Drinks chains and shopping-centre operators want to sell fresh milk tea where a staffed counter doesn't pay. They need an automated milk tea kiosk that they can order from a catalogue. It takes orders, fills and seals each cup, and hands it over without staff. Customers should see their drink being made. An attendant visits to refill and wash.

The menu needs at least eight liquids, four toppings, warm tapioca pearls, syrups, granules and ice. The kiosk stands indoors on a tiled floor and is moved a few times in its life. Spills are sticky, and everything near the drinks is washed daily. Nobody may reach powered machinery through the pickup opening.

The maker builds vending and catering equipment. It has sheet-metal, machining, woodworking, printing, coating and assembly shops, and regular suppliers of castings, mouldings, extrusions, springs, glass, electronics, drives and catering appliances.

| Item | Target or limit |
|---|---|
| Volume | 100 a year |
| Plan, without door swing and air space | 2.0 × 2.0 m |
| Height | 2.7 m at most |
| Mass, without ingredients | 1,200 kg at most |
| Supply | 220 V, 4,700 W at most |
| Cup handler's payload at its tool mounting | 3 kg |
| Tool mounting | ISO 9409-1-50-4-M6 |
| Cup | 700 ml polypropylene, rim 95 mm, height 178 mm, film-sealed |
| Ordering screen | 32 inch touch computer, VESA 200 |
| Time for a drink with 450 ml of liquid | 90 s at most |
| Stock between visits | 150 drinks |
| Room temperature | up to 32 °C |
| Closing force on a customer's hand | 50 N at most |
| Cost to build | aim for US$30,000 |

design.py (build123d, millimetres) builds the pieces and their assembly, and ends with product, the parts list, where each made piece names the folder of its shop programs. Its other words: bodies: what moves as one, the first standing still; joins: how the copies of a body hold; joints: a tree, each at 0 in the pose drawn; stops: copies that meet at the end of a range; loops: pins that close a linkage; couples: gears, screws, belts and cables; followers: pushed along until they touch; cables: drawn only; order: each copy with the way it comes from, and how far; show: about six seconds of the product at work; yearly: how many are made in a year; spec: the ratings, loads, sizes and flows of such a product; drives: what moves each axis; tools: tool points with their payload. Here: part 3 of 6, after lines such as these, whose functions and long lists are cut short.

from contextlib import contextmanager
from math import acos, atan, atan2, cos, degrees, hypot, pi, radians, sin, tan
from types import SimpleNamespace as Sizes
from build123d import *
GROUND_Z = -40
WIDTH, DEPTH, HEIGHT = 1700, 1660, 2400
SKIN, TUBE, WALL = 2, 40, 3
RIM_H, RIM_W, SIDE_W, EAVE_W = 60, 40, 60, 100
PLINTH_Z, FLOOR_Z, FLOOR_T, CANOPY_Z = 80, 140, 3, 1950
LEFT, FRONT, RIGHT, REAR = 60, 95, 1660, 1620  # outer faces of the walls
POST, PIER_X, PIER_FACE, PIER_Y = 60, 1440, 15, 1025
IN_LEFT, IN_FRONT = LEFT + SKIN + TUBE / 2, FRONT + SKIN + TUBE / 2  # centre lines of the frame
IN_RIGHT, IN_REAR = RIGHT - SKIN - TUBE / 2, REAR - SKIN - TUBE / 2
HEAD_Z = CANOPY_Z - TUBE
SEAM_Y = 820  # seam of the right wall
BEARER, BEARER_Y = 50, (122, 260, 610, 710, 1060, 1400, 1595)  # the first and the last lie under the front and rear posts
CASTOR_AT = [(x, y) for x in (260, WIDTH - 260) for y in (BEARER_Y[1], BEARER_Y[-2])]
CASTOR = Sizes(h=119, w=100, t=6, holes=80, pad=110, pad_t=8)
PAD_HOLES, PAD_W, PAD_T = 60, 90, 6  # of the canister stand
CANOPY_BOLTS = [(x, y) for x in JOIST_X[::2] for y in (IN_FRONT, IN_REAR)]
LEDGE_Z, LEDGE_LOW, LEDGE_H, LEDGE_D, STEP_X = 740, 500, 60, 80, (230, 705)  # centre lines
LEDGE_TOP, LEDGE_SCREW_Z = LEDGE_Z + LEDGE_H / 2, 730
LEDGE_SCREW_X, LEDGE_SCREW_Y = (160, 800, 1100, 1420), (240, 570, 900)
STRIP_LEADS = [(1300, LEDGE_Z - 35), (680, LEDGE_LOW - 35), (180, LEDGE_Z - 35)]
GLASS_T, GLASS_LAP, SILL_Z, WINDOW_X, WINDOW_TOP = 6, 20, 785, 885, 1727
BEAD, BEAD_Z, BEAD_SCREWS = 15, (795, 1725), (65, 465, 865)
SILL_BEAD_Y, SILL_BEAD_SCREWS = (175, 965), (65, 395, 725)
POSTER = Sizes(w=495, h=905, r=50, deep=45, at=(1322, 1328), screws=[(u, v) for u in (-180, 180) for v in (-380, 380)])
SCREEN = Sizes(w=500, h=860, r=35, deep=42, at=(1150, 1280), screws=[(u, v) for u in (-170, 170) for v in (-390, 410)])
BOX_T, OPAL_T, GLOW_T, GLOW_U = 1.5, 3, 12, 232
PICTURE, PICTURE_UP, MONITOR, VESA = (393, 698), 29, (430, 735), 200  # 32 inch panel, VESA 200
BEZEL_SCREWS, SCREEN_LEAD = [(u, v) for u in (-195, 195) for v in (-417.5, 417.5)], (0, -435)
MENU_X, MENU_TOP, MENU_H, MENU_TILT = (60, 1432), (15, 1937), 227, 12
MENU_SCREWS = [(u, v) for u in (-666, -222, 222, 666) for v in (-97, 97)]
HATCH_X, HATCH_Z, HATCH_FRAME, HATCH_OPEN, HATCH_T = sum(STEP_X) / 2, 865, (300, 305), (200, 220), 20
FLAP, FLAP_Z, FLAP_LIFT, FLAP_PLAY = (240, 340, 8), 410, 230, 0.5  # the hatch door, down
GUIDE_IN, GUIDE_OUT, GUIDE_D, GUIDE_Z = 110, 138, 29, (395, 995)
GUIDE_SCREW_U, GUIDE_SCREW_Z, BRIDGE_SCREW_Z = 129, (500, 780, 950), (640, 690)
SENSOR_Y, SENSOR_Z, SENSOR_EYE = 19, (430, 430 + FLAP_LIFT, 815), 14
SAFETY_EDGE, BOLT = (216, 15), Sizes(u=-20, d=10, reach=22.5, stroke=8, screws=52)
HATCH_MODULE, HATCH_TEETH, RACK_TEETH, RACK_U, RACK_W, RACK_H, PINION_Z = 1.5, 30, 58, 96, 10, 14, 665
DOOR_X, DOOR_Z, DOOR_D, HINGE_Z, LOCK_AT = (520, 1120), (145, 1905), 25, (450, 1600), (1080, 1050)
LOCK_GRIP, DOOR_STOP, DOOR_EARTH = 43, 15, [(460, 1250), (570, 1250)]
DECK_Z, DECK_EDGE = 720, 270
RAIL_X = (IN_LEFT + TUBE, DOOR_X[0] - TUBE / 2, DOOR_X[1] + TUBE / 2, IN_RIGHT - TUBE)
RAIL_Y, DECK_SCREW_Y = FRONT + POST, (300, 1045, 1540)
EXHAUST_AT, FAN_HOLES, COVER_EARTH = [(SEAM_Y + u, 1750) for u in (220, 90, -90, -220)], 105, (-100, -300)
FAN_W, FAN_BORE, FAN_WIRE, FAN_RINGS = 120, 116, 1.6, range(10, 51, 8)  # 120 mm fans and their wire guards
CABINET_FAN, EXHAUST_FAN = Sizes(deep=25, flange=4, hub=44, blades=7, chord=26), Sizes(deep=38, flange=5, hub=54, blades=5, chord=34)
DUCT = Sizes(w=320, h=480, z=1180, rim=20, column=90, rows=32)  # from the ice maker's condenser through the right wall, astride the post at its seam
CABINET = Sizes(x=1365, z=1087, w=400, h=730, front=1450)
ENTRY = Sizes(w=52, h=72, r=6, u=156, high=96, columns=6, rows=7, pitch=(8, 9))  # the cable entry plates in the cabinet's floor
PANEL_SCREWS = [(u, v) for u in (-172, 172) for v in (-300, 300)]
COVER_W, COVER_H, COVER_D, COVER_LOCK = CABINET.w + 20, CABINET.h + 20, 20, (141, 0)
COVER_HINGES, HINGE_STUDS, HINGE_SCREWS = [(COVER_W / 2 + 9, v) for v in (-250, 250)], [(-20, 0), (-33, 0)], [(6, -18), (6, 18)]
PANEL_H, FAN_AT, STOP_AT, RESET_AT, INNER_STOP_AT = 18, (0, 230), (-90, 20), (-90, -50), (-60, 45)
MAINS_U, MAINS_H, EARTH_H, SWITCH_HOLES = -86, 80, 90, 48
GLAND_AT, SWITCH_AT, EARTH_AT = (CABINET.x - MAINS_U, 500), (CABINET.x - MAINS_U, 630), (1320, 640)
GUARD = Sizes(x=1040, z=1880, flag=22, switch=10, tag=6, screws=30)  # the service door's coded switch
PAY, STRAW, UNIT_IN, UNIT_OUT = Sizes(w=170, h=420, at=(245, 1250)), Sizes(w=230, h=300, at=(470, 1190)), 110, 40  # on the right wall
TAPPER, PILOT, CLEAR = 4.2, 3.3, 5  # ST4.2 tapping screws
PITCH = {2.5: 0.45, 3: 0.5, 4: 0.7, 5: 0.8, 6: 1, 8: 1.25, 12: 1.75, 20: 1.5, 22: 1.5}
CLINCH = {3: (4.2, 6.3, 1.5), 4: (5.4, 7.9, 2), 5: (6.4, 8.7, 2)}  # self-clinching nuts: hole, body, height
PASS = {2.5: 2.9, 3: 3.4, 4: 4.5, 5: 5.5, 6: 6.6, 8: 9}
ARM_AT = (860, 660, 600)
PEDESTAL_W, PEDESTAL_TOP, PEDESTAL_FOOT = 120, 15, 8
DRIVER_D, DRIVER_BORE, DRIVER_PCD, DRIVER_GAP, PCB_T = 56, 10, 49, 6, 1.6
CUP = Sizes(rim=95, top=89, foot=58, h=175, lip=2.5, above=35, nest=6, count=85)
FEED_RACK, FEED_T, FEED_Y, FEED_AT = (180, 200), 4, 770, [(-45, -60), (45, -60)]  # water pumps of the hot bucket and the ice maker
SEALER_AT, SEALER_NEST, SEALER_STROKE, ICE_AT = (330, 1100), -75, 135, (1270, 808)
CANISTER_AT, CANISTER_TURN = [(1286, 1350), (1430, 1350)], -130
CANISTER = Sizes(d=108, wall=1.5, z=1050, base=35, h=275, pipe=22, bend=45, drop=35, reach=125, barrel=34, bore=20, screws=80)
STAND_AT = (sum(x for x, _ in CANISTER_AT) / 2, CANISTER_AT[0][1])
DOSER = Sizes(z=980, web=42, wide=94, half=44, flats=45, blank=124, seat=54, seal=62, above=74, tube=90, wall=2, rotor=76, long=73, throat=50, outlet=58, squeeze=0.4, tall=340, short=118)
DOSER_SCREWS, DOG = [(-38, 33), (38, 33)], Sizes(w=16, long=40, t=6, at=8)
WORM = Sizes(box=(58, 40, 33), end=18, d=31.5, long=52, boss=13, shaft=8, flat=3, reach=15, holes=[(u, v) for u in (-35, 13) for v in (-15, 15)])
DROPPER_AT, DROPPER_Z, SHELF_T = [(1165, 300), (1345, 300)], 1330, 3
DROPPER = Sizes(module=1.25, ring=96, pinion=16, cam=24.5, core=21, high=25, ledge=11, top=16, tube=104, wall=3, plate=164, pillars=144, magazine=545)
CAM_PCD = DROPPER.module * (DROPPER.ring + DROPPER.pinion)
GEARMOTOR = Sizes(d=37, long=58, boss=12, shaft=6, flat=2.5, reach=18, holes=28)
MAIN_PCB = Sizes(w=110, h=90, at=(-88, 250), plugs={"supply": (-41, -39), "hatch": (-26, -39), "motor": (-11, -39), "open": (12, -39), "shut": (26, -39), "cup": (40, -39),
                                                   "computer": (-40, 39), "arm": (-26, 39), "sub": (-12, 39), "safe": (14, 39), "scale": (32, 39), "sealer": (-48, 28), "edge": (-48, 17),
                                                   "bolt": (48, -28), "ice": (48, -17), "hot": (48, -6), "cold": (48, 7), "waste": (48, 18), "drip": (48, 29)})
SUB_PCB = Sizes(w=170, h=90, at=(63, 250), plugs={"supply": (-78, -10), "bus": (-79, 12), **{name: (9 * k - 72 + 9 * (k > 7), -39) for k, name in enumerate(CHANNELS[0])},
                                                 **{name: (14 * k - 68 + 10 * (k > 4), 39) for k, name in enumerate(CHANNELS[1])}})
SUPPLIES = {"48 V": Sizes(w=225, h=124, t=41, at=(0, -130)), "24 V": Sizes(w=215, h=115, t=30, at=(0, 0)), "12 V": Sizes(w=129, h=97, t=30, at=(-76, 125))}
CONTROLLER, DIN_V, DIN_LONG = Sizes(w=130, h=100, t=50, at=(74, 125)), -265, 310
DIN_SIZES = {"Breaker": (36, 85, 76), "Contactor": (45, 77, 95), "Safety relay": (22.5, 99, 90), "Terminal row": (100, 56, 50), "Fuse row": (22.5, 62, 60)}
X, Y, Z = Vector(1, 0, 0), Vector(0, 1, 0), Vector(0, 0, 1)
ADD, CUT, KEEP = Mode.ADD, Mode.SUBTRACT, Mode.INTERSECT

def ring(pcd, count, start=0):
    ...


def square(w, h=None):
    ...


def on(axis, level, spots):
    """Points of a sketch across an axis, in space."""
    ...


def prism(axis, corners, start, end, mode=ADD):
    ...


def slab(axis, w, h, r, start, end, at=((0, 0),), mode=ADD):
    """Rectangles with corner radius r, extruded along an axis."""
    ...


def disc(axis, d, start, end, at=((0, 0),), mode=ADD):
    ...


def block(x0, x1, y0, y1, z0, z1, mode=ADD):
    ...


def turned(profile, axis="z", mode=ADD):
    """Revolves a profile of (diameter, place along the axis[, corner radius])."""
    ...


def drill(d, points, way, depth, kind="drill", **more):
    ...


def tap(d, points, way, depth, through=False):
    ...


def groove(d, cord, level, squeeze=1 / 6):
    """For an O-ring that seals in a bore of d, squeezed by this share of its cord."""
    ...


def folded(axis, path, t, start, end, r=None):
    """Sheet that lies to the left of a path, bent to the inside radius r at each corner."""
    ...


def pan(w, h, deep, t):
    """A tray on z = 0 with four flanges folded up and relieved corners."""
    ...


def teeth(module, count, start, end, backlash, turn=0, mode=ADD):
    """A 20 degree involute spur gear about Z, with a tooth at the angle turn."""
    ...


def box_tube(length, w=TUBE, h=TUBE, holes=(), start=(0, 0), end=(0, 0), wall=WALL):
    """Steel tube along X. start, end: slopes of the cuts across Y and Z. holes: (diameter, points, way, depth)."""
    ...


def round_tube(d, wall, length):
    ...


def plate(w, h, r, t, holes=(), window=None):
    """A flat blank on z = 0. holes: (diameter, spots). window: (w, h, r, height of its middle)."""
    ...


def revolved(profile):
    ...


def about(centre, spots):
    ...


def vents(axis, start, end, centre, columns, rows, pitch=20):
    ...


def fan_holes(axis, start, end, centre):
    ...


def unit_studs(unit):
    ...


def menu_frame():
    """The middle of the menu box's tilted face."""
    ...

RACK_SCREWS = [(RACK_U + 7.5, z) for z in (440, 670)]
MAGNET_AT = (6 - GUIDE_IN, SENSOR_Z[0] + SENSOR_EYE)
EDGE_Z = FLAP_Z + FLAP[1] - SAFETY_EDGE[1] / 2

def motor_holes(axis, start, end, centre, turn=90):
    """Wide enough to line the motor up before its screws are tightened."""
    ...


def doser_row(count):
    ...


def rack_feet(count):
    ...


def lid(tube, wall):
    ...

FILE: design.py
def make_stand_top():
    with BuildPart() as part:
        slab("z", 240, 100, 20, -PAD_T, 0)
        for x, _ in CANISTER_AT:
            slab("z", 30, 120, 14, -PAD_T, 0, [(x - STAND_AT[0], -45)], CUT)
            disc("z", PASS[5], -PAD_T, 0, about((x - STAND_AT[0], 0), ring(CANISTER.screws, 2, 90 + CANISTER_TURN)), CUT)
    return part.part


# ---- Rotary dosers, drawn from the rotor's axis. A pocket in the rotor carries one portion down at each turn
def doser_rack(count):
    low, back, row = DECK_Z - DOSER.z, -DOSER.web - SHELF_T, doser_row(count)
    half = max(row[-1] + 48, 80)
    with BuildPart() as part:
        folded("y", [(back, DOSER.half - 1), (back, low), (40, low)], SHELF_T, -half, half)
        disc("z", PASS[5], low, low + SHELF_T, rack_feet(count), CUT)
        for d, spots in ((WORM.boss + 1, [(0, 0)]), (PASS[4], [(v, u) for u, v in WORM.holes]), (CLINCH[5][0], DOSER_SCREWS)):
            disc("x", d, back, -DOSER.web, [p for y in row for p in about((y, 0), spots)], CUT)
    return part.part


def make_topping_rack():
    return doser_rack(5)


def make_granule_rack():
    return doser_rack(2)


def make_pearl_rack():
    return doser_rack(1)


ROTOR_END = DOG.at - SHELF_T - DOSER.web + DOSER.long + 0.3  # floor of the rotor's bore


def make_doser_body():
    s = DOSER
    bore = s.tube - 2 * s.wall
    with BuildPart() as part:
        turned([(s.outlet, -s.half), (s.blank, -s.half), (s.blank, s.half), (s.tube + 2, s.half), (s.tube + 2, s.seat), (bore - 0.6, s.seat), (bore - 0.6, s.above - 1.5),
                (bore - 2, s.above), (bore - 4, s.above), (s.throat, s.half + 2), (s.throat, s.half), (s.outlet, s.half)])
        groove(bore, 2, s.seal, 1 / 8)
        with BuildSketch(Plane.XY.offset(-s.half)):
            Circle(s.blank)
            Rectangle(2 * s.web, s.wide, mode=CUT)
        extrude(amount=s.half + s.flats, mode=CUT)
        disc("x", s.rotor, -s.web, ROTOR_END, mode=CUT)
        disc("x", 30, ROTOR_END, s.web, mode=CUT)  # a thumb pushes the rotor out for washing
        drill(10, on("x", -s.web, [(v, u) for u, v in WORM.holes[:2]]), X, 5, "sink")  # room for the motor's screws
        drill(9.5, on("x", s.web, DOSER_SCREWS), -X, 40, "sink")
        drill(PASS[5], on("x", -s.web, DOSER_SCREWS), X, 2 * s.web - 40)
    return part.part


def make_doser_seat():
    """Of food-grade silicone, 40 Shore A. Pressed lightly by the rotor, it seals the hopper all round the throat, and its soft edge wipes the pocket."""
    s = DOSER
    with BuildPart() as part:
        turned([(s.throat + 0.5, 20), (s.outlet - 0.2, 20), (s.outlet + 0.3, s.half), (s.throat, s.half)])
        disc("x", s.rotor - 0.2, -s.web, s.web, [(0, -s.squeeze)], CUT)
    return part.part


def doser_rotor(pocket, deep):
    d = DOSER.rotor - 0.2
    with BuildPart() as part:
        turned([(0, 0), (d, 0), (d, DOSER.long - 4), (d - 3, DOSER.long), (0, DOSER.long)])
        slab("z", DOG.w + 1, DOG.long + 1, 4.5, 0, WORM.reach - DOG.at + 0.5, mode=CUT)  # the dog floats in it, so that the bore alone centres the rotor
        disc("x", pocket, d / 2 - deep, d / 2, [(0, DOSER.web + SHELF_T - DOG.at)], CUT)
    return part.part


TOPPING_POCKET, GRANULE_POCKET = (48, 30), (36, 11)  # 50 ml and 10 ml


def make_doser_rotor():
    return doser_rotor(*TOPPING_POCKET)


def make_granule_rotor():
    return doser_rotor(*GRANULE_POCKET)


def make_drive_dog():
    with BuildPart() as part:
        slab("z", DOG.w, DOG.long, 4, 0, DOG.t)
        with BuildSketch():
            Circle(WORM.shaft / 2 + 0.1)
            with Locations((WORM.flat + 0.1, 0)):
                Rectangle(2, 8, align=(Align.MIN, Align.CENTER), mode=CUT)
        extrude(amount=DOG.t, mode=CUT)
        tap(3, [(DOG.w / 2, 0, DOG.t / 2)], -X, DOG.w / 2 - WORM.flat, through=True)
    return part.part


def make_worm_motor():
    long, wide, high = WORM.box
    with BuildPart() as part:
        slab("z", long, wide, 3, -high, 0, [(WORM.end - long / 2, 0)])
        disc("x", WORM.d, WORM.end - long - WORM.long, WORM.end - long, [(0, -high / 2)])
        disc("z", WORM.boss, 0, 1)
        disc("z", WORM.shaft + 0.06, -30, 1, mode=CUT)
        disc("z", 4, -6, 0, WORM.holes, CUT)
    return part.part


def make_worm_motor_shaft():
    with BuildPart() as part:
        disc("z", WORM.shaft, -30, WORM.reach)
        block(WORM.flat, WORM.shaft, -WORM.shaft, WORM.shaft, 3, WORM.reach, CUT)
    return part.part


def make_hopper_lid():
    return lid(DOSER.tube, DOSER.wall)


def hopper(high):
    """The fingers pull it off by the collar at its mouth."""
    d, bore = DOSER.tube, DOSER.tube - 2 * DOSER.wall
    return revolved([(bore, 0), (d, 0), (d, high - 8), (d + 5, high - 8), (d + 5, high), (bore, high)])


def make_topping_cylinder():
    return hopper(DOSER.tall)


def make_granule_box():
    return hopper(DOSER.short)


# ---- Cup droppers. z = 0 is the top of their shelf.
CAM_AT = ring(CAM_PCD, 4, 225)  # the first is driven
SHELF_Y = IN_FRONT + TUBE / 2
SHELF_SCREWS = [(x, DROPPER_Z - 28) for x in (1095, 1175, 1260, 1345)]


def make_shelf_rail():
    start = WINDOW_X + GLASS_LAP + TUBE
    return box_tube(PIER_X - 2 * TUBE - start, holes=[(PILOT, [(x - start, TUBE / 2, 0) for x, _ in SHELF_SCREWS], -Y, SKIN)], wall=SKIN)


def make_dropper_shelf():
    (x0, y), (x1, _), half = *DROPPER_AT, DROPPER.plate / 2 + 4
    with BuildPart() as part:
        folded("x", [(y + half, 0), (SHELF_Y, 0), (SHELF_Y, -46)], SHELF_T, x0 - half, x1 + half)
        for centre in DROPPER_AT:
            disc("z", DROPPER.tube - 2 * DROPPER.wall, -SHELF_T, 0, [centre], CUT)
            disc("z", 6.5, -SHELF_T, 0, about(centre, CAM_AT[1:]), CUT)
            motor_holes("z", -SHELF_T, 0, about(centre, CAM_AT)[0], 135)
            disc("z", CLINCH[4][0], -SHELF_T, 0, about(centre, ring(DROPPER.pillars, 4)), CUT)
        disc("y", CLEAR, SHELF_Y, SHELF_Y + SHELF_T, about((0, -DROPPER_Z), SHELF_SCREWS), CUT)
    return part.part


def make_dropper_plate():
    return plate(DROPPER.plate, DROPPER.plate, 30, SHELF_T, [(DROPPER.tube + 0.3, [(0, 0)]), (6.5, CAM_AT), (PASS[4], ring(DROPPER.pillars, 4))])


def dropper_cam(driven):
    """X points to the cups. In one turn the stack drops from the knife to the ledge, the knife's tip enters above the lowest rim, and its ramp pushes that cup off."""
    s = DROPPER
    with BuildPart() as part:
        prism("x", [(-s.cam, s.ledge), (-s.cam, s.ledge - CUP.nest), (0, s.ledge - CUP.nest), (s.cam, s.ledge - 2), (s.cam, s.ledge - 1), (s.cam / 2, s.ledge)], 0, s.cam)
        prism("z", [(-s.cam, -s.cam), (2, -s.cam), (0, s.cam), (-s.cam, s.cam)], s.ledge - CUP.nest - 1.5, s.ledge - CUP.nest)
        disc("z", 2 * s.core, s.ledge - CUP.nest - 1.5, s.top)
        disc("z", 2 * s.cam, 0, s.top, mode=KEEP)
        disc("z", 16, 0.1, s.ledge)
        teeth(s.module, s.pinion, s.top, s.high - 0.5, 0.25, 180 / s.pinion)
        disc("z", 6, s.top, s.high + SHELF_T)
        if driven:
            with BuildSketch():
                Circle(GEARMOTOR.shaft / 2 + 0.12)
                with Locations((GEARMOTOR.flat + 0.12, 0)):
                    Rectangle(2, 8, align=(Align.MIN, Align.CENTER), mode=CUT)
            extrude(amount=s.top, mode=CUT)
        else:
            disc("z", 6, -SHELF_T, 1)
    return part.part


def make_driven_cam():
    return dropper_cam(True)


def make_dropper_cam():
    return dropper_cam(False)


def make_dropper_ring():
    with BuildPart() as part:
        teeth(DROPPER.module, DROPPER.ring, DROPPER.top + 0.2, DROPPER.high - 0.5, 0.25)
        disc("z", DROPPER.tube + 0.8, 0, DROPPER.high, mode=CUT)
    return part.part


def make_cup_magazine():
    return round_tube(DROPPER.tube, DROPPER.wall, DROPPER.magazine)


def make_cup_stack():
    top = CUP.nest * (CUP.count - 1) + CUP.lip
    return revolved([(0, -CUP.h), (CUP.foot, -CUP.h), (CUP.top, 0), (CUP.rim, 0), (CUP.rim, top), (CUP.top, top), (CUP.foot, top - CUP.h), (0, top - CUP.h)])


# ---- Electrical cabinet: it opens through the rear wall, away from the wet side
def make_cabinet():
    deep, floor, panel = REAR - SKIN - CABINET.front, (-CABINET.h / 2, BOX_T - CABINET.h / 2), BOX_T + PANEL_H
    with BuildPart() as part:
        pan(CABINET.w, CABINET.h, deep, BOX_T)
        disc("z", CLEAR, 0, BOX_T, PANEL_SCREWS, CUT)
        slab("y", ENTRY.w, ENTRY.h, ENTRY.r, *floor, [(side * ENTRY.u, panel + ENTRY.high) for side in (-1, 1)], CUT)
        disc("y", 20.4, *floor, [(MAINS_U, panel + MAINS_H)], CUT)  # M20 gland
        disc("y", 8, *floor, [(CABINET.x - EARTH_AT[0], panel + EARTH_H)], CUT)
        disc("x", 22.4, CABINET.w / 2 - BOX_T, CABINET.w / 2, [INNER_STOP_AT], CUT)
    return part.part


def make_cable_entry(side):  # its membrane is pierced for each cable and closes round it
    with BuildPart() as part:
        slab("z", ENTRY.w + 0.6, ENTRY.h + 0.6, ENTRY.r + 0.3, -4, 0)
        slab("z", ENTRY.w + 10, ENTRY.h + 10, ENTRY.r + 5, 0, 2)
        for d, u, high in PIERCED[side]:
            disc("z", d, -4, 2, [(u - side * ENTRY.u, high - ENTRY.high)], CUT)
    return part.part


def case_screws(case):
    return [(side * (case.w / 2 - 30), side * (case.h / 2 - 25)) for side in (-1, 1)]


def board_holes(board):
    return square(board.w - 8, board.h - 8) + ring(board.h - 8, 2, 90)


def make_main_board():
    return plate(MAIN_PCB.w, MAIN_PCB.h, 0, PCB_T, [(3.2, board_holes(MAIN_PCB))])


def make_sub_board():
    return plate(SUB_PCB.w, SUB_PCB.h, 0, PCB_T, [(3.2, board_holes(SUB_PCB))])


def make_mounting_panel():
    with BuildPart() as part:
        folded("y", [(-186, -PANEL_H), (-156, -PANEL_H), (-156, -SKIN), (156, -SKIN), (156, -PANEL_H), (186, -PANEL_H)], SKIN, -325, 325)
        disc("z", PILOT, -PANEL_H, 0, PANEL_SCREWS + about((0, DIN_V), ring(270, 2)), CUT)
        disc("z", PASS[4], -SKIN, 0, [p for case in (*SUPPLIES.values(), CONTROLLER) for p in about(case.at, case_screws(case))], CUT)
        disc("z", CLINCH[3][0], -SKIN, 0, [p for board in (MAIN_PCB, SUB_PCB) for p in about(board.at, board_holes(board))], CUT)
    return part.part


def make_case(case):
    with BuildPart() as part:
        slab("z", case.w, case.h, 2, 0, case.t)
        block(case.w / 2 - 14, case.w / 2, 6 - case.h / 2, case.h / 2 - 6, 18, case.t, CUT)  # terminals
        slab("z", 4, case.h / 2, 0, case.t - 1, case.t, [(9 * k - 10, 0) for k in range(-4, 5)], CUT)
        disc("z", 4, 0, 7, case_screws(case), CUT)
    return part.part


def make_arm_controller():
    return make_case(CONTROLLER)


def make_din_rail():  # EN 60715 35 x 7.5
    with BuildPart() as part:
        half = [(13.5, 0), (13.5, 6.5), (17.5, 6.5), (17.5, 7.5), (12.5, 7.5), (12.5, 1)]
        prism("x", half + [(-u, v) for u, v in half[::-1]], -DIN_LONG / 2, DIN_LONG / 2)
        disc("z", CLEAR, 0, 1, ring(270, 2), CUT)
    return part.part


def din_device(w, h, deep):
    with BuildPart() as part:
        half = [(17.52, 7.5), (17.52, 6.48), (16.9, 6.48), (16.9, 4), (h / 2, 4), (h / 2, deep - 20), (22.5, deep - 20), (22.5, deep)]
        prism("x", half + [(-u, v) for u, v in half[::-1]], -w / 2, w / 2)
    return part.part


def make_breaker():
    return din_device(*DIN_SIZES["Breaker"])


def make_safety_relay():
    return din_device(*DIN_SIZES["Safety relay"])


def make_contactor():
    return din_device(*DIN_SIZES["Contactor"])


def make_terminal_row():
    return din_device(*DIN_SIZES["Terminal row"])


def make_fuse_row():
    return din_device(*DIN_SIZES["Fuse row"])


def make_cabinet_cover():  # drawn from inside
    with BuildPart() as part:
        pan(COVER_W, COVER_H, COVER_D, BOX_T)
        disc("z", PASS[5], 0, BOX_T, [p for hinge in COVER_HINGES for p in about(hinge, HINGE_STUDS)], CUT)
        for d, (u, v) in ((PASS[6], COVER_EARTH), (22.4, STOP_AT), (22.4, RESET_AT), (22.4, COVER_LOCK)):
            disc("z", d, 0, BOX_T, [(-u, v)], CUT)
        fan_holes("z", 0, BOX_T, FAN_AT)
        vents("z", 0, BOX_T, (0, -200), 2, 5)
    return part.part


def make_cover_hinge_block():
    wall = -COVER_D - 5
    with BuildPart() as part:
        block(-6, 16, wall, 0, -30, 30)
        disc("z", 12, -30, 30)
        block(-7, 17, -8, 7, -15, 15, CUT)
        disc("z", 6, -15, 15)
        disc("y", 5, wall, wall + 12, HINGE_SCREWS, CUT)
    return part.part


def make_cover_hinge_leaf():
    with BuildPart() as part:
        disc("z", 12, -15, 14.8)
        block(-40, 0, -5, 0, -15, 14.8)
        disc("z", 6.1, -15, 15, mode=CUT)
        disc("y", 5, -15, -5, HINGE_STUDS)
    return part.part


def make_main_switch():
    with BuildPart() as part:
        slab("z", 60, 70, 4, -85, 0)
        disc("z", 4, -10, 0, square(SWITCH_HOLES), CUT)
    return part.part


def make_switch_handle():
    with BuildPart() as part:
        slab("z", 64, 64, 5, 0, 6)
        disc("z", 38, 6, 18)
        slab("z", 10, 44, 4, 18, 32)
        disc("z", 11, -SKIN, 0)
        disc("z", PASS[4], 0, 6, square(SWITCH_HOLES), CUT)
    return part.part


def make_reset_switch():
    with BuildPart() as part:
        turned([(0, -40), (19, -40), (19, -16), (22, -16), (22, 0), (30, 0), (30, 8), (20, 11), (20, 18), (0, 18)])
        slab("z", 2, 8, 0, 12, 18, mode=CUT)
    return part.part


def make_fan(size):
    with BuildPart() as part:
        slab("z", FAN_W, FAN_W, 6, 0, size.flange)
        disc("z", FAN_W - 1, size.flange, size.deep - size.flange)
        slab("z", FAN_W, FAN_W, 6, size.deep - size.flange, size.deep)
        disc("z", FAN_BORE, 0, size.deep, mode=CUT)
        disc("z", size.hub, 0, size.deep - 1)
        slab("z", FAN_BORE + 2, 6, 0, 0, 3)
        slab("z", 6, FAN_BORE + 2, 0, 0, 3)
        with PolarLocations(38, size.blades):
            with Locations(Pos(0, 0, (size.deep + 3) / 2) * Rot(X=35)):
                Box(36, size.chord, 1.2)
        disc("z", 4.3, 0, size.deep, square(FAN_HOLES), CUT)
    return part.part


def make_fan_guard():
    with BuildPart() as part:
        for r in reversed(FAN_RINGS):
            disc("z", 2 * r + FAN_WIRE, FAN_WIRE, 2 * FAN_WIRE)
            disc("z", 2 * r - FAN_WIRE, FAN_WIRE, 2 * FAN_WIRE, mode=CUT)
        with BuildSketch():
            for turn in (-45, 45):
                Rectangle(hypot(FAN_HOLES, FAN_HOLES), FAN_WIRE, rotation=turn)
        extrude(amount=FAN_WIRE)
        disc("z", PASS[4] + 2 * FAN_WIRE, 0, FAN_WIRE, square(FAN_HOLES))
        disc("z", PASS[4], 0, FAN_WIRE, square(FAN_HOLES), CUT)
    return part.part


def make_stop_button():
    return revolved([(0, -40), (19, -40), (19, -16), (22, -16), (22, 0), (30, 0), (30, 8), (20, 8), (20, 16), (40, 16), (40, 28, 7), (0, 30)])


def make_earth_stud():
    return revolved([(0, -18), (6, -18), (6, 0), (12, 0), (12, 3, 2), (0, 3)])


def make_grommet(hole):
    return revolved([(hole - 2, -hole / 4), (1.03 * hole, -hole / 4), (1.03 * hole, 0), (hole + 5, 0), (hole + 5, 2, 1), (hole - 2, 2, 1)])


def make_mains_gland():
    with BuildPart() as part:
        turned([(0, -10), (20, -10), (20, 0), (23, 0), (23, 26, 5), (0, 26)])
        prism("z", ring(28, 6), 0, 6)
        disc("z", 12, -10, 26, mode=CUT)
    return part.part


def wall_unit(unit, mouths):
    """A steel case whose front, outside the wall, is a door with a key lock. mouths: (width, height, middle, depth)."""
    with BuildPart() as part:
        slab("z", unit.w + 10, unit.h + 50, 8, 0, UNIT_OUT)
        slab("z", unit.w, unit.h, 3, -UNIT_IN, 0)
        disc("z", 5, -12, 0, unit_studs(unit))
        disc("z", 22, UNIT_OUT - 2, UNIT_OUT, [(unit.w / 2 - 18, 0)], CUT)
        for w, h, middle, deep in mouths:
            slab("z", w, h, 1, UNIT_OUT - deep, UNIT_OUT, [middle], CUT)
    return part.part


def make_payment_unit():  # card and QR window, note slot, coin slot and coin return
    return wall_unit(PAY, [(80, 60, (-20, 90), 2), (82, 6, (-20, 20), 20), (4, 32, (50, 90), 20), (60, 45, (0, -170), 40)])


def make_straw_outlet():
    return wall_unit(STRAW, [(220, 40, (0, -120), 35)])


# ---- The layout: what each piece is, where its copies stand, what joins them, and the order in which they go in
PIECES, PLACES, BODIES, JOINS, ORDER = {}, {}, {"frame": []}, [], [[]]
JOINTS, DRIVES, COUPLES, LOOPS, STOPS, CABLES = [], [], [], [], [], []
S235, DC01, STAINLESS, ALUMINIUM, ACETAL = "mild steel S235", "steel DC01", "stainless steel 304", "aluminium 6061-T6", "acetal (POM)"
BLACK, GREY, WHITE, RED = "#121214 paint", "#74829f paint", "#f2f0e8 paint", "#a5121f paint"
ORANGE, AMBER, OPAL, DARK = "#e0601a plastic", "#ffa51e plastic", "#ece6ee plastic", "black plastic"
ALONG_Y, UPRIGHT, FLIP = Rot(Z=90), Rot(Y=-90), Rot(X=180)
TO_FRONT, TO_REAR = Rot(X=90), Rot(Z=180) * Rot(X=90)  # Z out of that wall, Y up
TO_LEFT, TO_RIGHT = Rot(Z=-90) * Rot(X=90), Rot(Z=90) * Rot(X=90)
HOIST = 2400  # lift that clears the open booth


def made(material, finish, *names, **more):
    for name in names:
        PIECES[name] = {"folder": name.lower().replace(" ", "_"), "material": material, "finish": finish, **more}


def bought(name, what, material=None, finish=None, grams=None, **more):
    PIECES[name] = {"bought": what, **({"material": material, "finish": finish, "grams": grams} if material else {}), **more}
    return name


def threads(d, points, way, depth, male=False, pitch=None):
    return [{"male": male, "d": d, "pitch": pitch or PITCH[d], "from": list(p), "to": list(Vector(p) + way * depth)} for p in points]


def place_of(copy):
    piece, _, number = copy.rpartition("-")
    return PLACES[piece][int(number) - 1]


def point(frame, *local):
    return [round(v, 4) for v in (frame * Pos(*local)).position]


def heading(frame, way):
    return [round(v, 7) for v in (frame * Pos(way)).position - frame.position]


def stand(piece, place, body="frame"):
    PLACES.setdefault(piece, []).append(place)
    BODIES.setdefault(body, []).append(name := f"{piece}-{len(PLACES[piece])}")
    return name


def put(names, *moves, frame=Location()):
    """One step of the order; the moves lead from the place outward."""
    ORDER[-1].append({"put": names, "path": [heading(frame, move) for move in moves]})


def fit(piece, places, *moves, frame=Location(), body="frame", **joins):
    """Puts copies in, one step for all. joins: kind = the copy that they join, or a list with one for each."""
    many = isinstance(places, list)
    names = [stand(piece, frame * place, body) for place in (places if many else [places])]
    put(names, *(moves or [Z * HOIST]), frame=frame)
    for kind, others in joins.items():
        for k, name in enumerate(names):
            other = others[k] if isinstance(others, list) else others
            JOINS.extend([name, one, kind] for one in (other if isinstance(other, tuple) else [other]))
    return names if many else names[0]


def fasten(piece, points, way, frame=Location(), body="frame", travel=45, lift=False):
    """Screws, nuts or pillars that bear on these points, looking along way. lift: they come down through the open top of the booth."""
    names = fit(piece, [Plane(p, z_dir=way).location for p in points], way * (100 if lift else travel), frame=frame, body=body)
    ORDER[-1][-1]["path"] += [[0, 0, HOIST]] * lift
    return names


@contextmanager
def bench(name, *moves, frame=Location()):
    """What is built aside, then brought in as one."""
    ORDER.append([])
    yield
    steps = ORDER.pop()
    ORDER[-1].append({"group": name, "steps": steps})
    put(["@" + name], *(moves or [Z * HOIST]), frame=frame)


def cap(d, length):
    return bought(f"Cap screw M{d}x{length}", f"ISO4762 M{d}x{length}")


def grub(d, length):
    return bought(f"Set screw M{d}x{length}", f"ISO4026 M{d}x{length}")


def tapper(length=13):
    return bought(f"Tapping screw {length}", f"TAPPING {TAPPER}x{length}")


def dowel(d, length):
    return bought(f"Dowel {d}x{length}", f"ISO2338 {d}x{length}")


def pillar(d, length):
    return bought(f"Pillar M{d}x{length}", f"hexagon pillar M{d} x {length}, male and female", "brass", "nickel", round(0.02 * d * d * length, 1),
                  threads=threads(d, [(0, 0, 0)], -Z, 1.5 * d, True) + threads(d, [(0, 0, length)], -Z, min(2 * d, length - 1)))


def clinch(d, sheet, spots, level, frame=Location()):
    """Presses nuts into a sheet from below. Stainless sheet takes the hardened kind that is made for it."""
    nut = bought(f"Clinch nut M{d}", f"CLINCH M{d}")
    if PIECES[sheet.rpartition("-")[0]]["material"] == STAINLESS:
        PIECES[nut].update(material="hardened stainless steel A286", finish="stainless steel")
    fit(nut, [Pos(u, v, level) * FLIP for u, v in spots], -Z * 40, frame=frame, press=sheet)


def o_ring(bore, cord):
    return bought(f"O-ring {bore}x{cord}", f"ORING {bore}x{cord}")  # food-grade silicone


def earth_stud(frame, t, *moves, body="frame"):
    """Through a sheet of t whose outside is the frame's z = 0."""
    fit("Earth stud", frame, Plane(frame).z_dir * 45, body=body)
    fit(bought("Nut M6", "ISO4032 M6"), frame * Pos(0, 0, -t) * FLIP, *moves, body=body)


def fan_nuts(frame, grip, *moves, body="frame"):
    """They lie in a fan's open corners, grip behind the frame's z = 0."""
    for side in (-1, 1):
        fit(bought("Lock nut M4", "ISO10511 M4"), [Pos(u, v, -grip) * FLIP for u, v in square(FAN_HOLES) if v * side > 0], -Z * 11, Y * side * 25, -Z * 100, *moves, frame=frame, body=body)


def fan(frame, t, body):
    """Behind a sheet of t whose outside is the frame's z = 0."""
    fit("Fan", Pos(0, 0, -t) * FLIP, -Z * 100, frame=frame, body=body)
    fasten(cap(4, 12), on("z", 0, square(FAN_HOLES)), Z, frame, body)
    fan_nuts(frame, t + CABINET_FAN.flange, body=body)


def fan_guard(frame):
    fit("Fan guard", Location(), Z * 100, frame=frame)
    fasten(cap(4, 16), on("z", FAN_WIRE, square(FAN_HOLES)), Z, frame)


def key_lock(kind, name, door, frame, t, grip, long, lift=False):
    """A quarter-turn lock in a door of t whose outside is the frame's z = 0."""
    what = f"quarter-turn cabinet lock M22, {grip} mm grip"
    unit = [stand(bought(kind + " case", what, "zinc", "chrome", 45, threads=threads(22, [(0, 0, 0)], -Z, long, True, 1.5)), frame, door),
            stand(bought(kind + " spindle", what, "steel", "chrome", grip, threads=threads(4, [(0, 0, -grip - 2.8)], Z, 9.8)), frame, name)]
    put(unit, Z * 120, frame=frame)
    fasten("Panel nut M22", [(0, 0, -t)], -Z, frame, door, lift=lift)
    fit("Lock tongue", frame * Pos(0, 0, -grip), -Y * 100, Z * HOIST, body=name)
    fasten(cap(4, 10), [(0, 0, -grip - 6)], -Z, frame, name, lift=lift)
    joint(name, "hinge", door, frame, Z, [0, 90], holds_by=unit)


def joint(name, kind, parent, frame, axis=Z, span=None, **more):
    JOINTS.append({"name": name, "type": kind, "on": parent, "moves": name, "at": point(frame, 0, 0, 0), "axis": heading(frame, axis), **({"range": span} if span else {}), **more})


def drive(name, by, rated, peak, speed, **more):
    DRIVES.append({"joint": name, "by": by, "rated": rated, "peak": peak, "speed": speed, **more})


def gear_motor(name, frame, piece="Gear motor"):
    """A gear motor behind a 3 mm plate, with the joint that it turns."""
    unit = [stand(piece, frame), stand(piece + " shaft", frame, name)]
    put(unit, -Z * 100, frame=frame)
    fasten(cap(3, 8), on("z", SHELF_T, ring(GEARMOTOR.holes, 2, 90)), Z, frame)
    joint(name, "hinge", "frame", frame)
    return unit


def copies(piece, shape):
    return [place * shape for place in PLACES[piece]]


GEAR_MOTOR = "spur gear motor 37 mm, centre shaft, 24 V 6 W, 35 rpm, 0.7 N m, with encoder and suppression capacitor"
HATCH_MOTOR = "spur gear motor 37 mm, centre shaft, 24 V 6 W, 50 rpm, 0.5 N m, stalls at 1 N m within a tenth, with encoder and suppression capacitor"
for piece, what in (("Gear motor", GEAR_MOTOR), ("Hatch motor", HATCH_MOTOR)):
    bought(piece, what, "steel", "zinc steel", 185, threads=threads(3, on("z", 0, ring(GEARMOTOR.holes, 2, 90)), -Z, 6))
    bought(piece + " shaft", what, "steel", "bright steel", 7)
bought("Earth stud", "earth stud M6 with toothed head and lug", "brass", "brass", 7, threads=threads(6, [(0, 0, 0)], -Z, 18, True))
bought("Fan", "axial fan 120 x 25, 24 V 4 W", "PBT", DARK, 150)

# Plinth and frame: MIG welded, then powder coated as one, masked for each colour
made(S235, BLACK, "Corner block", "Plinth tube", "Lower rim tube", "Top rim tube", "Side tube", "Eave tube", "Floor bearer", "Castor pad", "Floor sheet",
     "Ceiling joist", "Canopy sleeve", "Roof joist", "Pedestal foot", "Pedestal column", "Pedestal pad", "Ledge left", "Ledge drop", "Ledge bottom", "Ledge right", "Ledge side")
made(S235, GREY, "Corner post", "Post", "Window post", "Front head rail", "Rear head rail", "Left head rail", "Right head rail", "Window sill", "Deck rail", "Cross rail", "Shelf rail", "Deck leg", "Crush sleeve",
     "Stand rail", "Stand pad", "Feed rack", "Door stop")
made(DC01, GREY, "Switch flag", "Switch bracket", "Apron", "Screen wall", "Front header", "Side header", "Side panel", "Side jamb", "Right pier", "Duct half")
made(DC01, GREY, "Left pier", "Rear wall", "Service door", inside=WHITE)
made(DC01, BLACK, "Pedestal cover", "Black panel", "Front fascia", "Rear fascia", "Side fascia", "Centre board", "Roof sheet", "Menu case", "Menu end",
     "Sign back", "Sign band", "Sign front", "Poster back", "Poster band", "Screen back", "Screen band", "Screen front")
made(DC01, WHITE, "Left ceiling", "Right ceiling", "Loft lid", "Cabinet")
made(DC01, "#b9bcc4 paint", "Poster front")
made("acrylic", ORANGE, "Slat")

made("acrylic", AMBER, "Screen edge light", "Hatch frame")
made("acrylic", OPAL, "Sign face", "Poster face")
made("acrylic", DARK, "Screen bezel", "Hatch bezel")
made("acrylic", "#6e2412 plastic", "Menu face", "Hatch door")
made(ACETAL, DARK, "Left hatch guide", "Right hatch guide", "Hatch rack")
made("brass C360", "brass", "Hatch pinion")
made(STAINLESS, "stainless steel", "Hatch bridge")
made("aluminium 6063-T6", "aluminium", "Glazing bead", "Sill bead")


def rim(tube, wide, z, right="Side tube", right_w=SIDE_W):
    """A ring of four tubes with round corner blocks. Gives front, rear, left, right."""
    ends = fit(tube, [Pos(RIM_W, y, z + RIM_H / 2) for y in (RIM_W / 2, DEPTH - RIM_W / 2)])
    sides = [fit(piece, Pos(x, RIM_W, z + RIM_H / 2) * ALONG_Y, weld=tuple(ends)) for piece, x in (("Side tube", SIDE_W / 2), (right, wide - right_w / 2))]
    corners = [(RIM_W, RIM_W, 180), (wide - RIM_W, RIM_W, 270), (wide - RIM_W, DEPTH - RIM_W, 0), (RIM_W, DEPTH - RIM_W, 90)]
    fit("Corner block", [Pos(x, y, z) * Rot(Z=turn) for x, y, turn in corners], weld=[ends[0], ends[0], ends[1], ends[1]])
    return ends + sides


plinth = rim("Plinth tube", WIDTH, PLINTH_Z)
bearers = fit("Floor bearer", [Pos(SIDE_W, y, FLOOR_Z - FLOOR_T - BEARER / 2) for y in BEARER_Y], weld=tuple(plinth[2:]))
fit("Castor pad", [Pos(x, y, GROUND_Z + CASTOR.h) for x, y in CASTOR_AT], -Z * 70, weld=[bearers[1], bearers[-2]] * 2)
floors = [fit("Floor sheet", Pos(WIDTH / 2 + side * (WIDTH / 2 - SIDE_W) / 2, DEPTH / 2, FLOOR_Z - FLOOR_T), weld=(*bearers, *plinth[:2], plinth[2 + (side > 0)])) for side in (-1, 1)]
foot = fit("Pedestal foot", Pos(*ARM_AT[:2], FLOOR_Z), weld=tuple(floors))
column = fit("Pedestal column", Pos(*ARM_AT[:2], FLOOR_Z + PEDESTAL_FOOT) * UPRIGHT, weld=foot)
fit("Pedestal pad", Pos(ARM_AT), weld=column)
corner = fit("Corner post", Pos(LEFT + POST / 2, FRONT + POST / 2, FLOOR_Z) * UPRIGHT, weld=floors[0])
POST_AT = [(WINDOW_X + GLASS_LAP + TUBE / 2, IN_FRONT), (IN_RIGHT, IN_FRONT), (IN_RIGHT, SEAM_Y), (IN_RIGHT, IN_REAR),
           (RAIL_X[2], IN_REAR), (RAIL_X[1], IN_REAR), (IN_LEFT, IN_REAR), (PIER_X - 1.5 * TUBE, IN_FRONT)]
posts = fit("Post", [Pos(x, y, FLOOR_Z) * UPRIGHT for x, y in POST_AT], weld=[floors[x > WIDTH / 2] for x, _ in POST_AT])
window_post = fit("Window post", Pos(IN_LEFT, PIER_Y - TUBE / 2, FLOOR_Z) * UPRIGHT, weld=floors[0])
LEG_AT = [(x, RAIL_Y + TUBE) for x in RAIL_X] + [(x, IN_REAR - TUBE) for x in RAIL_X[::3]]
legs = fit("Deck leg", [Pos(x, y, FLOOR_Z) * UPRIGHT for x, y in LEG_AT], weld=[floors[x > WIDTH / 2] for x, _ in LEG_AT])
rails = fit("Deck rail", [Pos(x, RAIL_Y, DECK_Z - SKIN - TUBE / 2) * ALONG_Y for x in RAIL_X],
            weld=[(legs[0], legs[4], window_post), (legs[1], posts[5]), (legs[2], posts[4]), (legs[3], legs[5], posts[2])])
fit("Cross rail", Pos(DOOR_X[0], DECK_EDGE - TUBE / 2, DECK_Z - SKIN - TUBE / 2), weld=tuple(rails[1:3]))
stand_rail = fit("Stand rail", Pos(RAIL_X[2] + TUBE / 2, STAND_AT[1], DECK_Z - SKIN - PAD_T - TUBE / 2), weld=tuple(rails[2:]))
fit("Stand pad", Pos(*STAND_AT, DECK_Z - SKIN - PAD_T), weld=stand_rail)
fit("Stand rail", [Pos(RAIL_X[2] + TUBE / 2, ICE_AT[1] + v, DECK_Z - SKIN - TUBE / 2) for v in (-118, 118)], weld=tuple(rails[2:]))  # under the ice maker, between its screws
FEED = Pos(RAIL_X[2] + 15, FEED_Y, DECK_Z - SKIN - TUBE - FEED_RACK[1] / 2) * TO_LEFT
fit("Feed rack", FEED, -X * 100, Z * HOIST, weld=rails[2])
door_stop = fit("Door stop", Pos(DOOR_X[1] - DOOR_STOP / 2, REAR - DOOR_D - DOOR_STOP / 2, LOCK_AT[1] + 80) * UPRIGHT, weld=posts[4])
fit("Shelf rail", Pos(WINDOW_X + GLASS_LAP + TUBE, IN_FRONT, SHELF_SCREWS[0][1]), weld=(posts[0], posts[7]))
sill = fit("Window sill", Pos(IN_LEFT, RAIL_Y, SILL_Z - TUBE / 2) * ALONG_Y, weld=(corner, window_post))
front_head = fit("Front head rail", Pos(LEFT + POST, IN_FRONT, HEAD_Z + TUBE / 2), weld=(corner, *posts[:2], posts[7]))
rear_head = fit("Rear head rail", Pos(LEFT + SKIN, IN_REAR, HEAD_Z + TUBE / 2), weld=tuple(posts[3:7]))
left_head = fit("Left head rail", Pos(IN_LEFT, RAIL_Y, HEAD_Z + TUBE / 2) * ALONG_Y, weld=(corner, window_post, rear_head))
fit("Right head rail", Pos(IN_RIGHT, IN_FRONT + TUBE / 2, HEAD_Z + TUBE / 2) * ALONG_Y, weld=(front_head, posts[2], rear_head))
DOOR_SWITCH = Pos(GUARD.x, IN_REAR - TUBE / 2, GUARD.z) * TO_REAR
fit("Switch bracket", DOOR_SWITCH, weld=rear_head)
sleeves = fit("Crush sleeve", [Pos(x, y, HEAD_Z) for x, y in CANOPY_BOLTS], weld=[front_head, rear_head] * 2)
fit(bought("Weld nut M8", "projection weld nut M8, DIN 929", "mild steel", "steel", 6, threads=threads(8, [(0, 0, 0)], Z, 6.5)), [Pos(x, y, HEAD_Z) * FLIP for x, y in CANOPY_BOLTS], -Z * 50, Y * 100, Z * 600, weld=sleeves)

# Skins: cut edges and air slots are brushed round in the flat; stitch welded to the frame from inside
apron = fit("Apron", Pos(0, FRONT, 0), -Y * 300, weld=(corner, posts[0], *floors))
screen_wall = fit("Screen wall", Pos(0, FRONT, 0), -Y * 300, weld=(apron, posts[0], posts[7], front_head))
front_header = fit("Front header", Pos((LEFT + POST + WINDOW_X) / 2, FRONT + SKIN, (CANOPY_Z + WINDOW_TOP - 15) / 2) * TO_FRONT, -Y * 300, weld=(front_head, screen_wall))
side_header = fit("Side header", Pos(LEFT + SKIN, (RAIL_Y + PIER_Y) / 2, (CANOPY_Z + WINDOW_TOP) / 2) * TO_LEFT, -X * 300, weld=(left_head, window_post))
side_panel = fit("Side panel", Pos(LEFT, 0, 0), -X * 300, weld=(sill, window_post, floors[0]))
jamb = fit("Side jamb", Pos(LEFT + SKIN, PIER_Y - (TUBE + BEAD) / 2, (SILL_Z + BEAD + WINDOW_TOP) / 2) * TO_LEFT, -X * 300, weld=window_post)
left_pier = fit("Left pier", Location(), weld=(posts[5], posts[6], side_header, plinth[2]))
right_pier = fit("Right pier", Location(), weld=(posts[1], posts[2], screen_wall))
rear_wall = fit("Rear wall", Location(), weld=tuple(posts[2:5]))
DUCT_MOUTH = Pos(IN_RIGHT - TUBE / 2, SEAM_Y, DUCT.z)
duct = fit("Duct half", [DUCT_MOUTH * TO_RIGHT * Rot(Z=turn) for turn in (0, 180)], -X * 100, Z * HOIST, weld=[(posts[2], wall) for wall in (rear_wall, right_pier)])
CABINET_FRAME = Pos(CABINET.x, CABINET.front, CABINET.z) * TO_REAR
cabinet = fit("Cabinet", CABINET_FRAME, -Y * 100, Z * HOIST, weld=rear_wall)
menu = fit("Menu case", Location(), -Y * 300, weld=(front_header, screen_wall))
fit("Menu end", [Pos(x, 0, 0) for x in (MENU_X[0], MENU_X[1] - BOX_T)], -Y * 300, weld=menu)

# Service door on two weld-on hinges, with a quarter-turn lock whose tongue a hand turns from inside
HINGE = "weld-on hinge 16 x 100 with flags"
bought("Hinge pin half", HINGE, "mild steel", GREY, 110)
bought("Hinge socket half", HINGE, "mild steel", GREY, 90)
bought("Door switch", "two-channel coded safety switch 24 V, 8 mm range", "ABS", DARK, 12)
bought("Door tag", "coded tag for the door's guard, passive", "ABS", DARK, 6)
bought("Lock tongue", "lock tongue 56 mm, 8 mm square", "steel", "zinc steel", 45)
bought("Panel nut M22", "panel nut M22 x 1.5", "brass", "nickel", 9, threads=threads(22, [(0, 0, 0)], Z, 5, pitch=1.5))
DOOR_TAG = Pos(GUARD.x, REAR - GUARD.flag, GUARD.z) * TO_FRONT  # with the door shut it faces the switch across 4 mm
fit("Door switch", DOOR_SWITCH, Y * 200)
fasten(cap(3, 10), on("z", GUARD.switch - 3, ring(GUARD.screws, 2)), Z, DOOR_SWITCH, travel=200)
with bench("door", Y * 300):
    door = fit("Service door", Pos(sum(DOOR_X) / 2, REAR, sum(DOOR_Z) / 2) * TO_FRONT, body="door")
    fit("Switch flag", Pos(GUARD.x, REAR, DOOR_Z[1] - SKIN), -Y * 100, body="door", weld=door)
    fit("Door tag", DOOR_TAG, -Y * 100, body="door")
    fasten(cap(3, 6), on("z", GUARD.tag - 3, ring(GUARD.screws, 2)), Z, DOOR_TAG, "door")
for z in HINGE_Z:
    halves = [stand(piece, Pos(DOOR_X[0], REAR + 10, z), body) for piece, body in (("Hinge pin half", "frame"), ("Hinge socket half", "door"))]
    put(halves, Y * 100)
    JOINS += [[halves[0], left_pier, "weld"], [halves[1], door, "weld"]]
STOPS.append({"joint": "door", "at": 0, "between": [door, door_stop]})
joint("door", "hinge", "frame", Pos(DOOR_X[0], REAR + 10, HINGE_Z[0]), Z, [0, 180], after={"lock": 90}, holds_by="hand")
key_lock("Lock", "lock", "door", Pos(LOCK_AT[0], REAR, LOCK_AT[1]) * TO_REAR, SKIN, LOCK_GRIP, 26, lift=True)

# Mains: a gland, the main switch with its handle outside, and a second gland into the cabinet, whose floor is closed
GLAND, SWITCH = [Pos(x, REAR, z) * TO_REAR for x, z in (GLAND_AT, SWITCH_AT)]
CABINET_FLOOR = CABINET_FRAME * Pos(0, -CABINET.h / 2, BOX_T + PANEL_H) * Rot(X=90)
FROM_BELOW = -Z * 60, -Y * 400, Z * HOIST
for side, name in ((1, "Aisle cable entry"), (-1, "Wall cable entry")):
    fit(bought(name, f"membrane cable grommet plate {ENTRY.w} x {ENTRY.h}, {name.split()[0].lower()} side", "rubber", "black rubber", 25), CABINET_FLOOR * Pos(side * ENTRY.u, ENTRY.high, 0), *FROM_BELOW, press=cabinet)
fit("Grommet 8", CABINET_FLOOR * Pos(CABINET.x - EARTH_AT[0], EARTH_H, 0), *FROM_BELOW, press=cabinet)
fit("Mains gland", GLAND, Y * 100)
fit("Gland nut", GLAND * Pos(0, 0, -SKIN) * FLIP, -Y * 200, Z * HOIST)
fit("Mains gland", CABINET_FLOOR * Pos(MAINS_U, MAINS_H, 0), *FROM_BELOW)
fit("Gland nut", CABINET_FLOOR * Pos(MAINS_U, MAINS_H, -BOX_T) * FLIP, Z * 40, Y * 200)
bought("Main switch", "enclosed rotary main switch 220 V 32 A, two poles, with two cable glands", "PC", "grey plastic", 320, threads=threads(4, on("z", 0, square(SWITCH_HOLES)), -Z, 10))
fit("Main switch", SWITCH * Pos(0, 0, -SKIN), -Y * 400, Z * HOIST)
fit(bought("Switch handle", "red and yellow handle 64 x 64 for a padlock", "PC", "red plastic", 60), SWITCH, Y * 100)
fasten(cap(4, 16), on("z", 6, square(SWITCH_HOLES)), Z, SWITCH)
for (x, z), body in zip([EARTH_AT, *DOOR_EARTH], ("frame", "frame", "door")):
    earth_stud(Pos(x, REAR, z) * TO_REAR, SKIN, -Y * 200, Z * HOIST, body=body)

bought("Castor", "levelling castor, 75 mm wheel, 750 kg", "steel and nylon", DARK, 1900)
fit("Castor", [Pos(x, y, GROUND_Z) for x, y in CASTOR_AT], -Z * 100)
fasten(cap(8, 16), on("z", GROUND_Z + CASTOR.h - CASTOR.t, [p for centre in CASTOR_AT for p in about(centre, square(CASTOR.holes))]), -Z)

fit("Black panel", Pos(LEFT, (FRONT + 3 + PIER_Y) / 2, (FLOOR_Z + LEDGE_Z - LEDGE_H / 2) / 2) * TO_LEFT, -X * 200, glue=side_panel)  # foam tape

# Ledge: mitred, welded, and screwed from inside
LEDGE_Y = FRONT - LEDGE_D / 2
with bench("ledge", -(X + Y) * 300):
    last = fit("Ledge side", Pos(LEFT / 2, LEDGE_Y, LEDGE_Z) * ALONG_Y)
    for piece, place in (("Ledge left", Pos(LEFT / 2, LEDGE_Y, LEDGE_Z)), ("Ledge drop", Pos(STEP_X[0], LEDGE_Y, LEDGE_Z) * Rot(Y=90)),
                         ("Ledge bottom", Pos(STEP_X[0], LEDGE_Y, LEDGE_LOW)), ("Ledge drop", Pos(STEP_X[1], LEDGE_Y, LEDGE_Z) * Rot(Z=180) * Rot(Y=90)),
                         ("Ledge right", Pos(STEP_X[1], LEDGE_Y, LEDGE_Z))):
        last = fit(piece, place, -Y * 200, weld=last)
fasten(tapper(), [(x, FRONT + SKIN, LEDGE_SCREW_Z) for x in LEDGE_SCREW_X], Y, lift=True)
fasten(tapper(), [(LEFT + SKIN, y, LEDGE_SCREW_Z) for y in LEDGE_SCREW_Y], X, lift=True)
bought("Light strip", "self-adhesive LED strip 12 V 5 W, 500 mm", "polyurethane", AMBER, 25)
bought("Short light strip", "self-adhesive LED strip 12 V 1 W, 100 mm", "polyurethane", AMBER, 5)
UNDER_LEDGE = [Pos(x, y, z - LEDGE_H / 2) * Rot(Z=turn) * FLIP for x, y, z, turn in ((1090, FRONT - 15, LEDGE_Z, 0), (HATCH_X, FRONT - 15, LEDGE_LOW, 0), (LEFT - 15, 760, LEDGE_Z, 90), (140, FRONT - 15, LEDGE_Z, 0))]
fit("Light strip", UNDER_LEDGE[:3], -Z * 20, -(X + Y) * 200, glue=["Ledge right-1", "Ledge bottom-1", "Ledge side-1"])
fit("Short light strip", UNDER_LEDGE[3], -Z * 20, -Y * 200, glue="Ledge left-1")

# Panes: bonded behind the skins with glazing silicone; screwed beads take a push from outside
bought("Front pane", "tempered glass 6 mm, notched", "glass", "clear", 10600)
bought("Side pane", "tempered glass 6 mm", "glass", "clear", 11900)
fit("Front pane", Pos(0, FRONT + SKIN, 0), Z * 2 + Y * 200, Z * HOIST, glue=(apron, front_header, screen_wall))
fit("Side pane", Pos(LEFT + SKIN, 0, 0), X * 200, Z * HOIST, glue=(side_panel, jamb, side_header))
GLASS_X = LEFT + SKIN + GLASS_T
for piece, screws, place in (("Glazing bead", BEAD_SCREWS, Pos(LEFT + POST, FRONT + SKIN + GLASS_T, BEAD_Z[0])),
                             ("Glazing bead", BEAD_SCREWS, Pos(GLASS_X, RAIL_Y, BEAD_Z[1]) * Rot(Z=90) * FLIP),
                             ("Glazing bead", BEAD_SCREWS, Pos(GLASS_X, PIER_Y - TUBE, BEAD_Z[0]) * Rot(Z=-90)),
                             ("Sill bead", SILL_BEAD_SCREWS, Plane((GLASS_X, SILL_BEAD_Y[0], SILL_Z), Z, Y).location)):
    fit(piece, place, Vector(heading(place, X + Y)) * 200, Z * HOIST)
    fasten(tapper(), [(2, 9, z) for z in screws], X, place)

# Hatch: a door in two guides, lifted by rack and pinion. The lock's bolt can only enter the shut door,
# and only then do its two contacts let the arm, the pumps and the sealer have power. The soft edge turns the door back at a touch.
HATCH = Pos(HATCH_X, FRONT + SKIN, 0)
PINION = HATCH * Plane((RACK_U - HATCH_MODULE * HATCH_TEETH / 2, GUIDE_D + SHELF_T, PINION_Z), X, -Y).location
bought("Door magnet", "MAGNET 10x5")
bought("End switch", "reed switch 24 V, flange case", "ABS", DARK, 8)
bought("Cup sensor", "diffuse photoelectric sensor 24 V, flange case", "ABS", DARK, 10)
GUARD_LOCK = "solenoid safety bolt 24 V 6 W, 1000 N holding force, spring to lock, with two positively driven contacts"
bought("Hatch lock", GUARD_LOCK, "zinc", "zinc steel", 380, threads=threads(4, on("z", 0, ring(BOLT.screws, 2)), -Z, 6))
bought("Hatch bolt", GUARD_LOCK, "stainless steel", "bright steel", 55)
bought("Safety edge", "self-adhesive pressure-sensitive safety edge 8 x 15, 24 V", "rubber EPDM", "black rubber", 18)
HATCH_LOCK = HATCH * Pos(BOLT.u, GUIDE_D + SHELF_T, PINION_Z) * TO_FRONT
hatch_frame = fit("Hatch frame", Pos(HATCH_X, FRONT, HATCH_Z) * TO_FRONT, -Y * 200)
fit("Hatch bezel", Pos(HATCH_X, FRONT - HATCH_T, HATCH_Z) * TO_FRONT, -Y * 200, glue=hatch_frame)
with bench("hatch door", Y * 20, Z * 700, Y * 200, Z * HOIST):
    flap = fit("Hatch door", Pos(0, FLAP_PLAY, 0), frame=HATCH, body="hatch")
    rack = fit("Hatch rack", Pos(0, FLAP_PLAY + FLAP[2], 0), Y * 50, frame=HATCH, body="hatch")
    fasten(cap(3, 16), on("y", FLAP_PLAY + FLAP[2] + RACK_W, RACK_SCREWS), Y, HATCH, "hatch")
    fit("Door magnet", Pos(MAGNET_AT[0], FLAP[2], MAGNET_AT[1]) * TO_FRONT, Y * 50, frame=HATCH, body="hatch", glue=flap)
    fit("Safety edge", Pos(0, FLAP_PLAY, EDGE_Z), Z * 50, frame=HATCH, body="hatch", glue=flap)
guides = [fit(piece, HATCH, Y * 20, Z * 700, Y * 200, Z * HOIST) for piece in ("Left hatch guide", "Right hatch guide")]
for screw, levels in ((tapper(38), GUIDE_SCREW_Z[:1]), (cap(4, 40), GUIDE_SCREW_Z[1:])):
    fasten(screw, [(side * GUIDE_SCREW_U, GUIDE_D, z) for side in (-1, 1) for z in levels], Y, HATCH, lift=True)
# The door's magnet works the end switches; the sensor looks across the opening, and the door waits while a cup or a hand is in it
SENSORS = [HATCH * Pos(-GUIDE_IN, SENSOR_Y, z) * TO_RIGHT for z in SENSOR_Z]
for piece, frame in zip(("End switch", "End switch", "Cup sensor"), SENSORS):
    fit(piece, frame, Y * 200, Z * HOIST)
    fit(tapper(), frame * Pos(0, 0, 3), X * 30, Y * 200, Z * HOIST)
with bench("hatch drive", Y * 25, Z * 700, Y * 200, Z * HOIST):
    fit("Hatch bridge", Pos(0, GUIDE_D, 0), frame=HATCH)
    hatch_motor = gear_motor("hatch pinion", PINION, "Hatch motor")
    pinion = fit("Hatch pinion", Pos(0, 0, 5), Z * 40, frame=PINION, body="hatch pinion")
    fasten(grub(4, 5), [(GEARMOTOR.flat + 5, 0, 9)], X, PINION, "hatch pinion")
    hatch_lock = [stand("Hatch lock", HATCH_LOCK), stand("Hatch bolt", HATCH_LOCK, "hatch bolt")]
    put(hatch_lock, Y * 100)
    fasten(cap(4, 8), on("z", SHELF_T, ring(BOLT.screws, 2)), Z, HATCH_LOCK)
fasten(tapper(), [(side * GUIDE_SCREW_U, GUIDE_D + SHELF_T, z) for side in (-1, 1) for z in BRIDGE_SCREW_Z], Y, HATCH)
joint("hatch", "slide", "frame", HATCH * Pos(0, FLAP_PLAY + FLAP[2] / 2, PINION_Z), Z, [0, FLAP_LIFT])
STOPS += [{"joint": "hatch", "at": at, "between": [flap, guides[0]]} for at in (0, FLAP_LIFT)]
COUPLES.append({"follows": "hatch pinion", "drive": "hatch", "ratio": degrees(2 / (HATCH_MODULE * HATCH_TEETH)), "between": [pinion, rack]})
drive("hatch", hatch_motor, 22, 40, 80)  # the main board's current limit sets the peak; without it the motor stalls at 44, or 49 at the most
joint("hatch bolt", "slide", "frame", HATCH_LOCK, Z, [0, BOLT.stroke], after={"hatch": FLAP_LIFT})
STOPS += [{"joint": "hatch bolt", "at": at, "between": hatch_lock[::-1]} for at in (0, BOLT.stroke)]
drive("hatch bolt", hatch_lock, 8, 12, 100)


def light_box(name, box, frame):
    """Welds a box's back, band and front, and hangs it on its wall. Gives the back and the front."""
    with bench(name.lower() + " box", Z * 200, frame=frame):
        back = fit(name + " back", Location(), frame=frame)
        band = fit(name + " band", Location(), Z * 100, frame=frame, weld=back)
        front = fit(name + " front", Pos(0, 0, box.deep), Z * 100, frame=frame, weld=band)
    return back, front


bought("Touch computer", "32 inch open-frame touch computer, 220 V 70 W, Wi-Fi, camera, VESA 200", "steel and glass", "#7fd6c2 plastic", 13000, threads=threads(6, on("z", 0, square(VESA)), Z, 12))
bought("Light module", "self-adhesive LED module 12 V 4 W", "aluminium", "white plastic", 30)
# Acrylic is bonded to steel with 1 mm foam tape, which lets it grow; the tape is left out
SCREEN_FRAME, POSTER_FRAME = Pos(SCREEN.at[0], FRONT, SCREEN.at[1]) * TO_FRONT, Pos(0, *POSTER.at) * TO_LEFT
back, front = light_box("Screen", SCREEN, SCREEN_FRAME)
fasten(tapper(), on("z", -SKIN, SCREEN.screws), -Z, SCREEN_FRAME, lift=True)
for side in (-1, 1):
    fit("Light strip", Pos(side * GLOW_U, 0, BOX_T) * Rot(Z=90), -X * side * 20, Z * 200, frame=SCREEN_FRAME, glue=back)
fit("Touch computer", Pos(0, PICTURE_UP, BOX_T), Z * 200, frame=SCREEN_FRAME)
fasten(cap(6, 12), on("z", -SKIN, about((0, PICTURE_UP), square(VESA))), -Z, SCREEN_FRAME, lift=True)
with bench("screen bezel", Z * 200, frame=SCREEN_FRAME):  # four screws, undone from inside the booth, free it and open the way to the computer behind it
    glow = fit("Screen edge light", Pos(0, 0, SCREEN.deep + BOX_T), frame=SCREEN_FRAME)
    fit("Screen bezel", Pos(0, 0, SCREEN.deep + BOX_T + GLOW_T), Z * 200, frame=SCREEN_FRAME, glue=glow)
fasten(cap(5, 55), on("z", -SKIN, BEZEL_SCREWS), -Z, SCREEN_FRAME, lift=True)
SCREEN_LIGHT = Pos(SCREEN.at[0], FRONT - 15, SCREEN.at[1] - SCREEN.h / 2) * FLIP
fit(bought("Screen light", "self-adhesive blue LED strip 12 V 3 W, 300 mm", "polyurethane", "#3a3cf0 plastic", 15), SCREEN_LIGHT, -Z * 20, -Y * 200, glue="Screen band-1")
back, front = light_box("Poster", POSTER, POSTER_FRAME)
fasten(tapper(), on("z", -SKIN, POSTER.screws), -Z, POSTER_FRAME)
fit("Light strip", [Pos(u, 0, BOX_T) * Rot(Z=90) for u in (-100, 100)], Z * 200, frame=POSTER_FRAME, glue=back)
fit("Poster face", Pos(0, 0, POSTER.deep + BOX_T), Z * 200, frame=POSTER_FRAME, glue=front)
for hole, wall, places in ((20, screen_wall, [SCREEN_FRAME * Pos(0, v, -SKIN) * FLIP for v in (40 - SCREEN.h / 2, 500)]),
                           (20, left_pier, [POSTER_FRAME * Pos(0, 40 - POSTER.h / 2, -SKIN) * FLIP]),
                           (8, screen_wall, [SCREEN_FRAME * Pos(*SCREEN_LEAD, -SKIN) * FLIP]),
                           (20, column, [Pos(ARM_AT[0] + PEDESTAL_W / 2, ARM_AT[1], FLOOR_Z + PEDESTAL_FOOT + 40) * TO_RIGHT]),
                           (8, apron, [Pos(x, FRONT + SKIN, z) * TO_REAR for x, z in STRIP_LEADS])):
    fit(bought(f"Grommet {hole}", f"cable grommet for a {hole} mm hole", "rubber", "black rubber", hole / 25), places, Plane(places[0]).z_dir * 100, Z * HOIST, press=wall)
MENU_LAMP_X = [sum(MENU_X) / 2 + 444 * k for k in (-1, 0, 1)]
fit("Light module", [Pos(x, FRONT, 1830) * TO_FRONT for x in MENU_LAMP_X], -Y * 200, glue=[front_header, front_header, screen_wall])
fit("Menu face", Location(), Z * 200, frame=menu_frame())
fasten(tapper(), on("z", OPAL_T, MENU_SCREWS), Z, menu_frame())


# Below the decks: cold store, containers, hot bucket, tanks and air
made(STAINLESS, "stainless steel", "Left deck", "Right deck", "Front deck", "Spout", "Spout foot", "Drip tray", "Tray end", "Drain spigot", "Pump rack", "Canister", "Canister base",
     "Canister lid", "Canister pipe", "Plunger barrel", "Stand foot", "Stand post", "Stand top", "Topping rack", "Granule rack", "Pearl rack", "Drive dog", "Dropper shelf", "Dropper plate")
made(ACETAL, "white plastic", "Pickup platter", "Plunger", "Doser body", "Doser rotor", "Granule rotor", "Hopper lid")
made("silicone", "#d8d8d8 plastic", "Doser seat")
made("PA12", "white plastic", "Driven cam", "Dropper cam", "Dropper ring")
made("acrylic", "clear", "Cup magazine")
made("galvanised steel DX51D", "zinc steel", "Mounting panel")
made(DC01, GREY, "Cabinet cover")
made("FR4", "green", "Main board", "Sub board")
SEALER = "automatic cup sealer for 90 and 95 mm cups, 220 V 400 W, with thermostat, thermal fuse, a tray motor with encoder and a 65 mm cup lifter"
CYLINDER = "air cylinder, round, bore 20, stroke 25"
FRIDGE = "under-counter ingredient freezer with door, 220 V 180 W, 3 to 8 C"
bought("Freezer", FRIDGE, "stainless steel", "stainless steel", 38000)
bought("Freezer door", FRIDGE, "stainless steel", "stainless steel", 3000)
bought("Barrel", "food barrel 10 l", "HDPE", "white plastic", 480)
bought("Container", "food container 7 l", "PP", "white plastic", 330)
bought("Water tank", "water canister 20 l", "HDPE", "white plastic", 900)
bought("Waste tank", "waste water canister 20 l", "HDPE", "grey plastic", 900)
bought("Drip jug", "waste container 3.7 l", "PP", "grey plastic", 220)
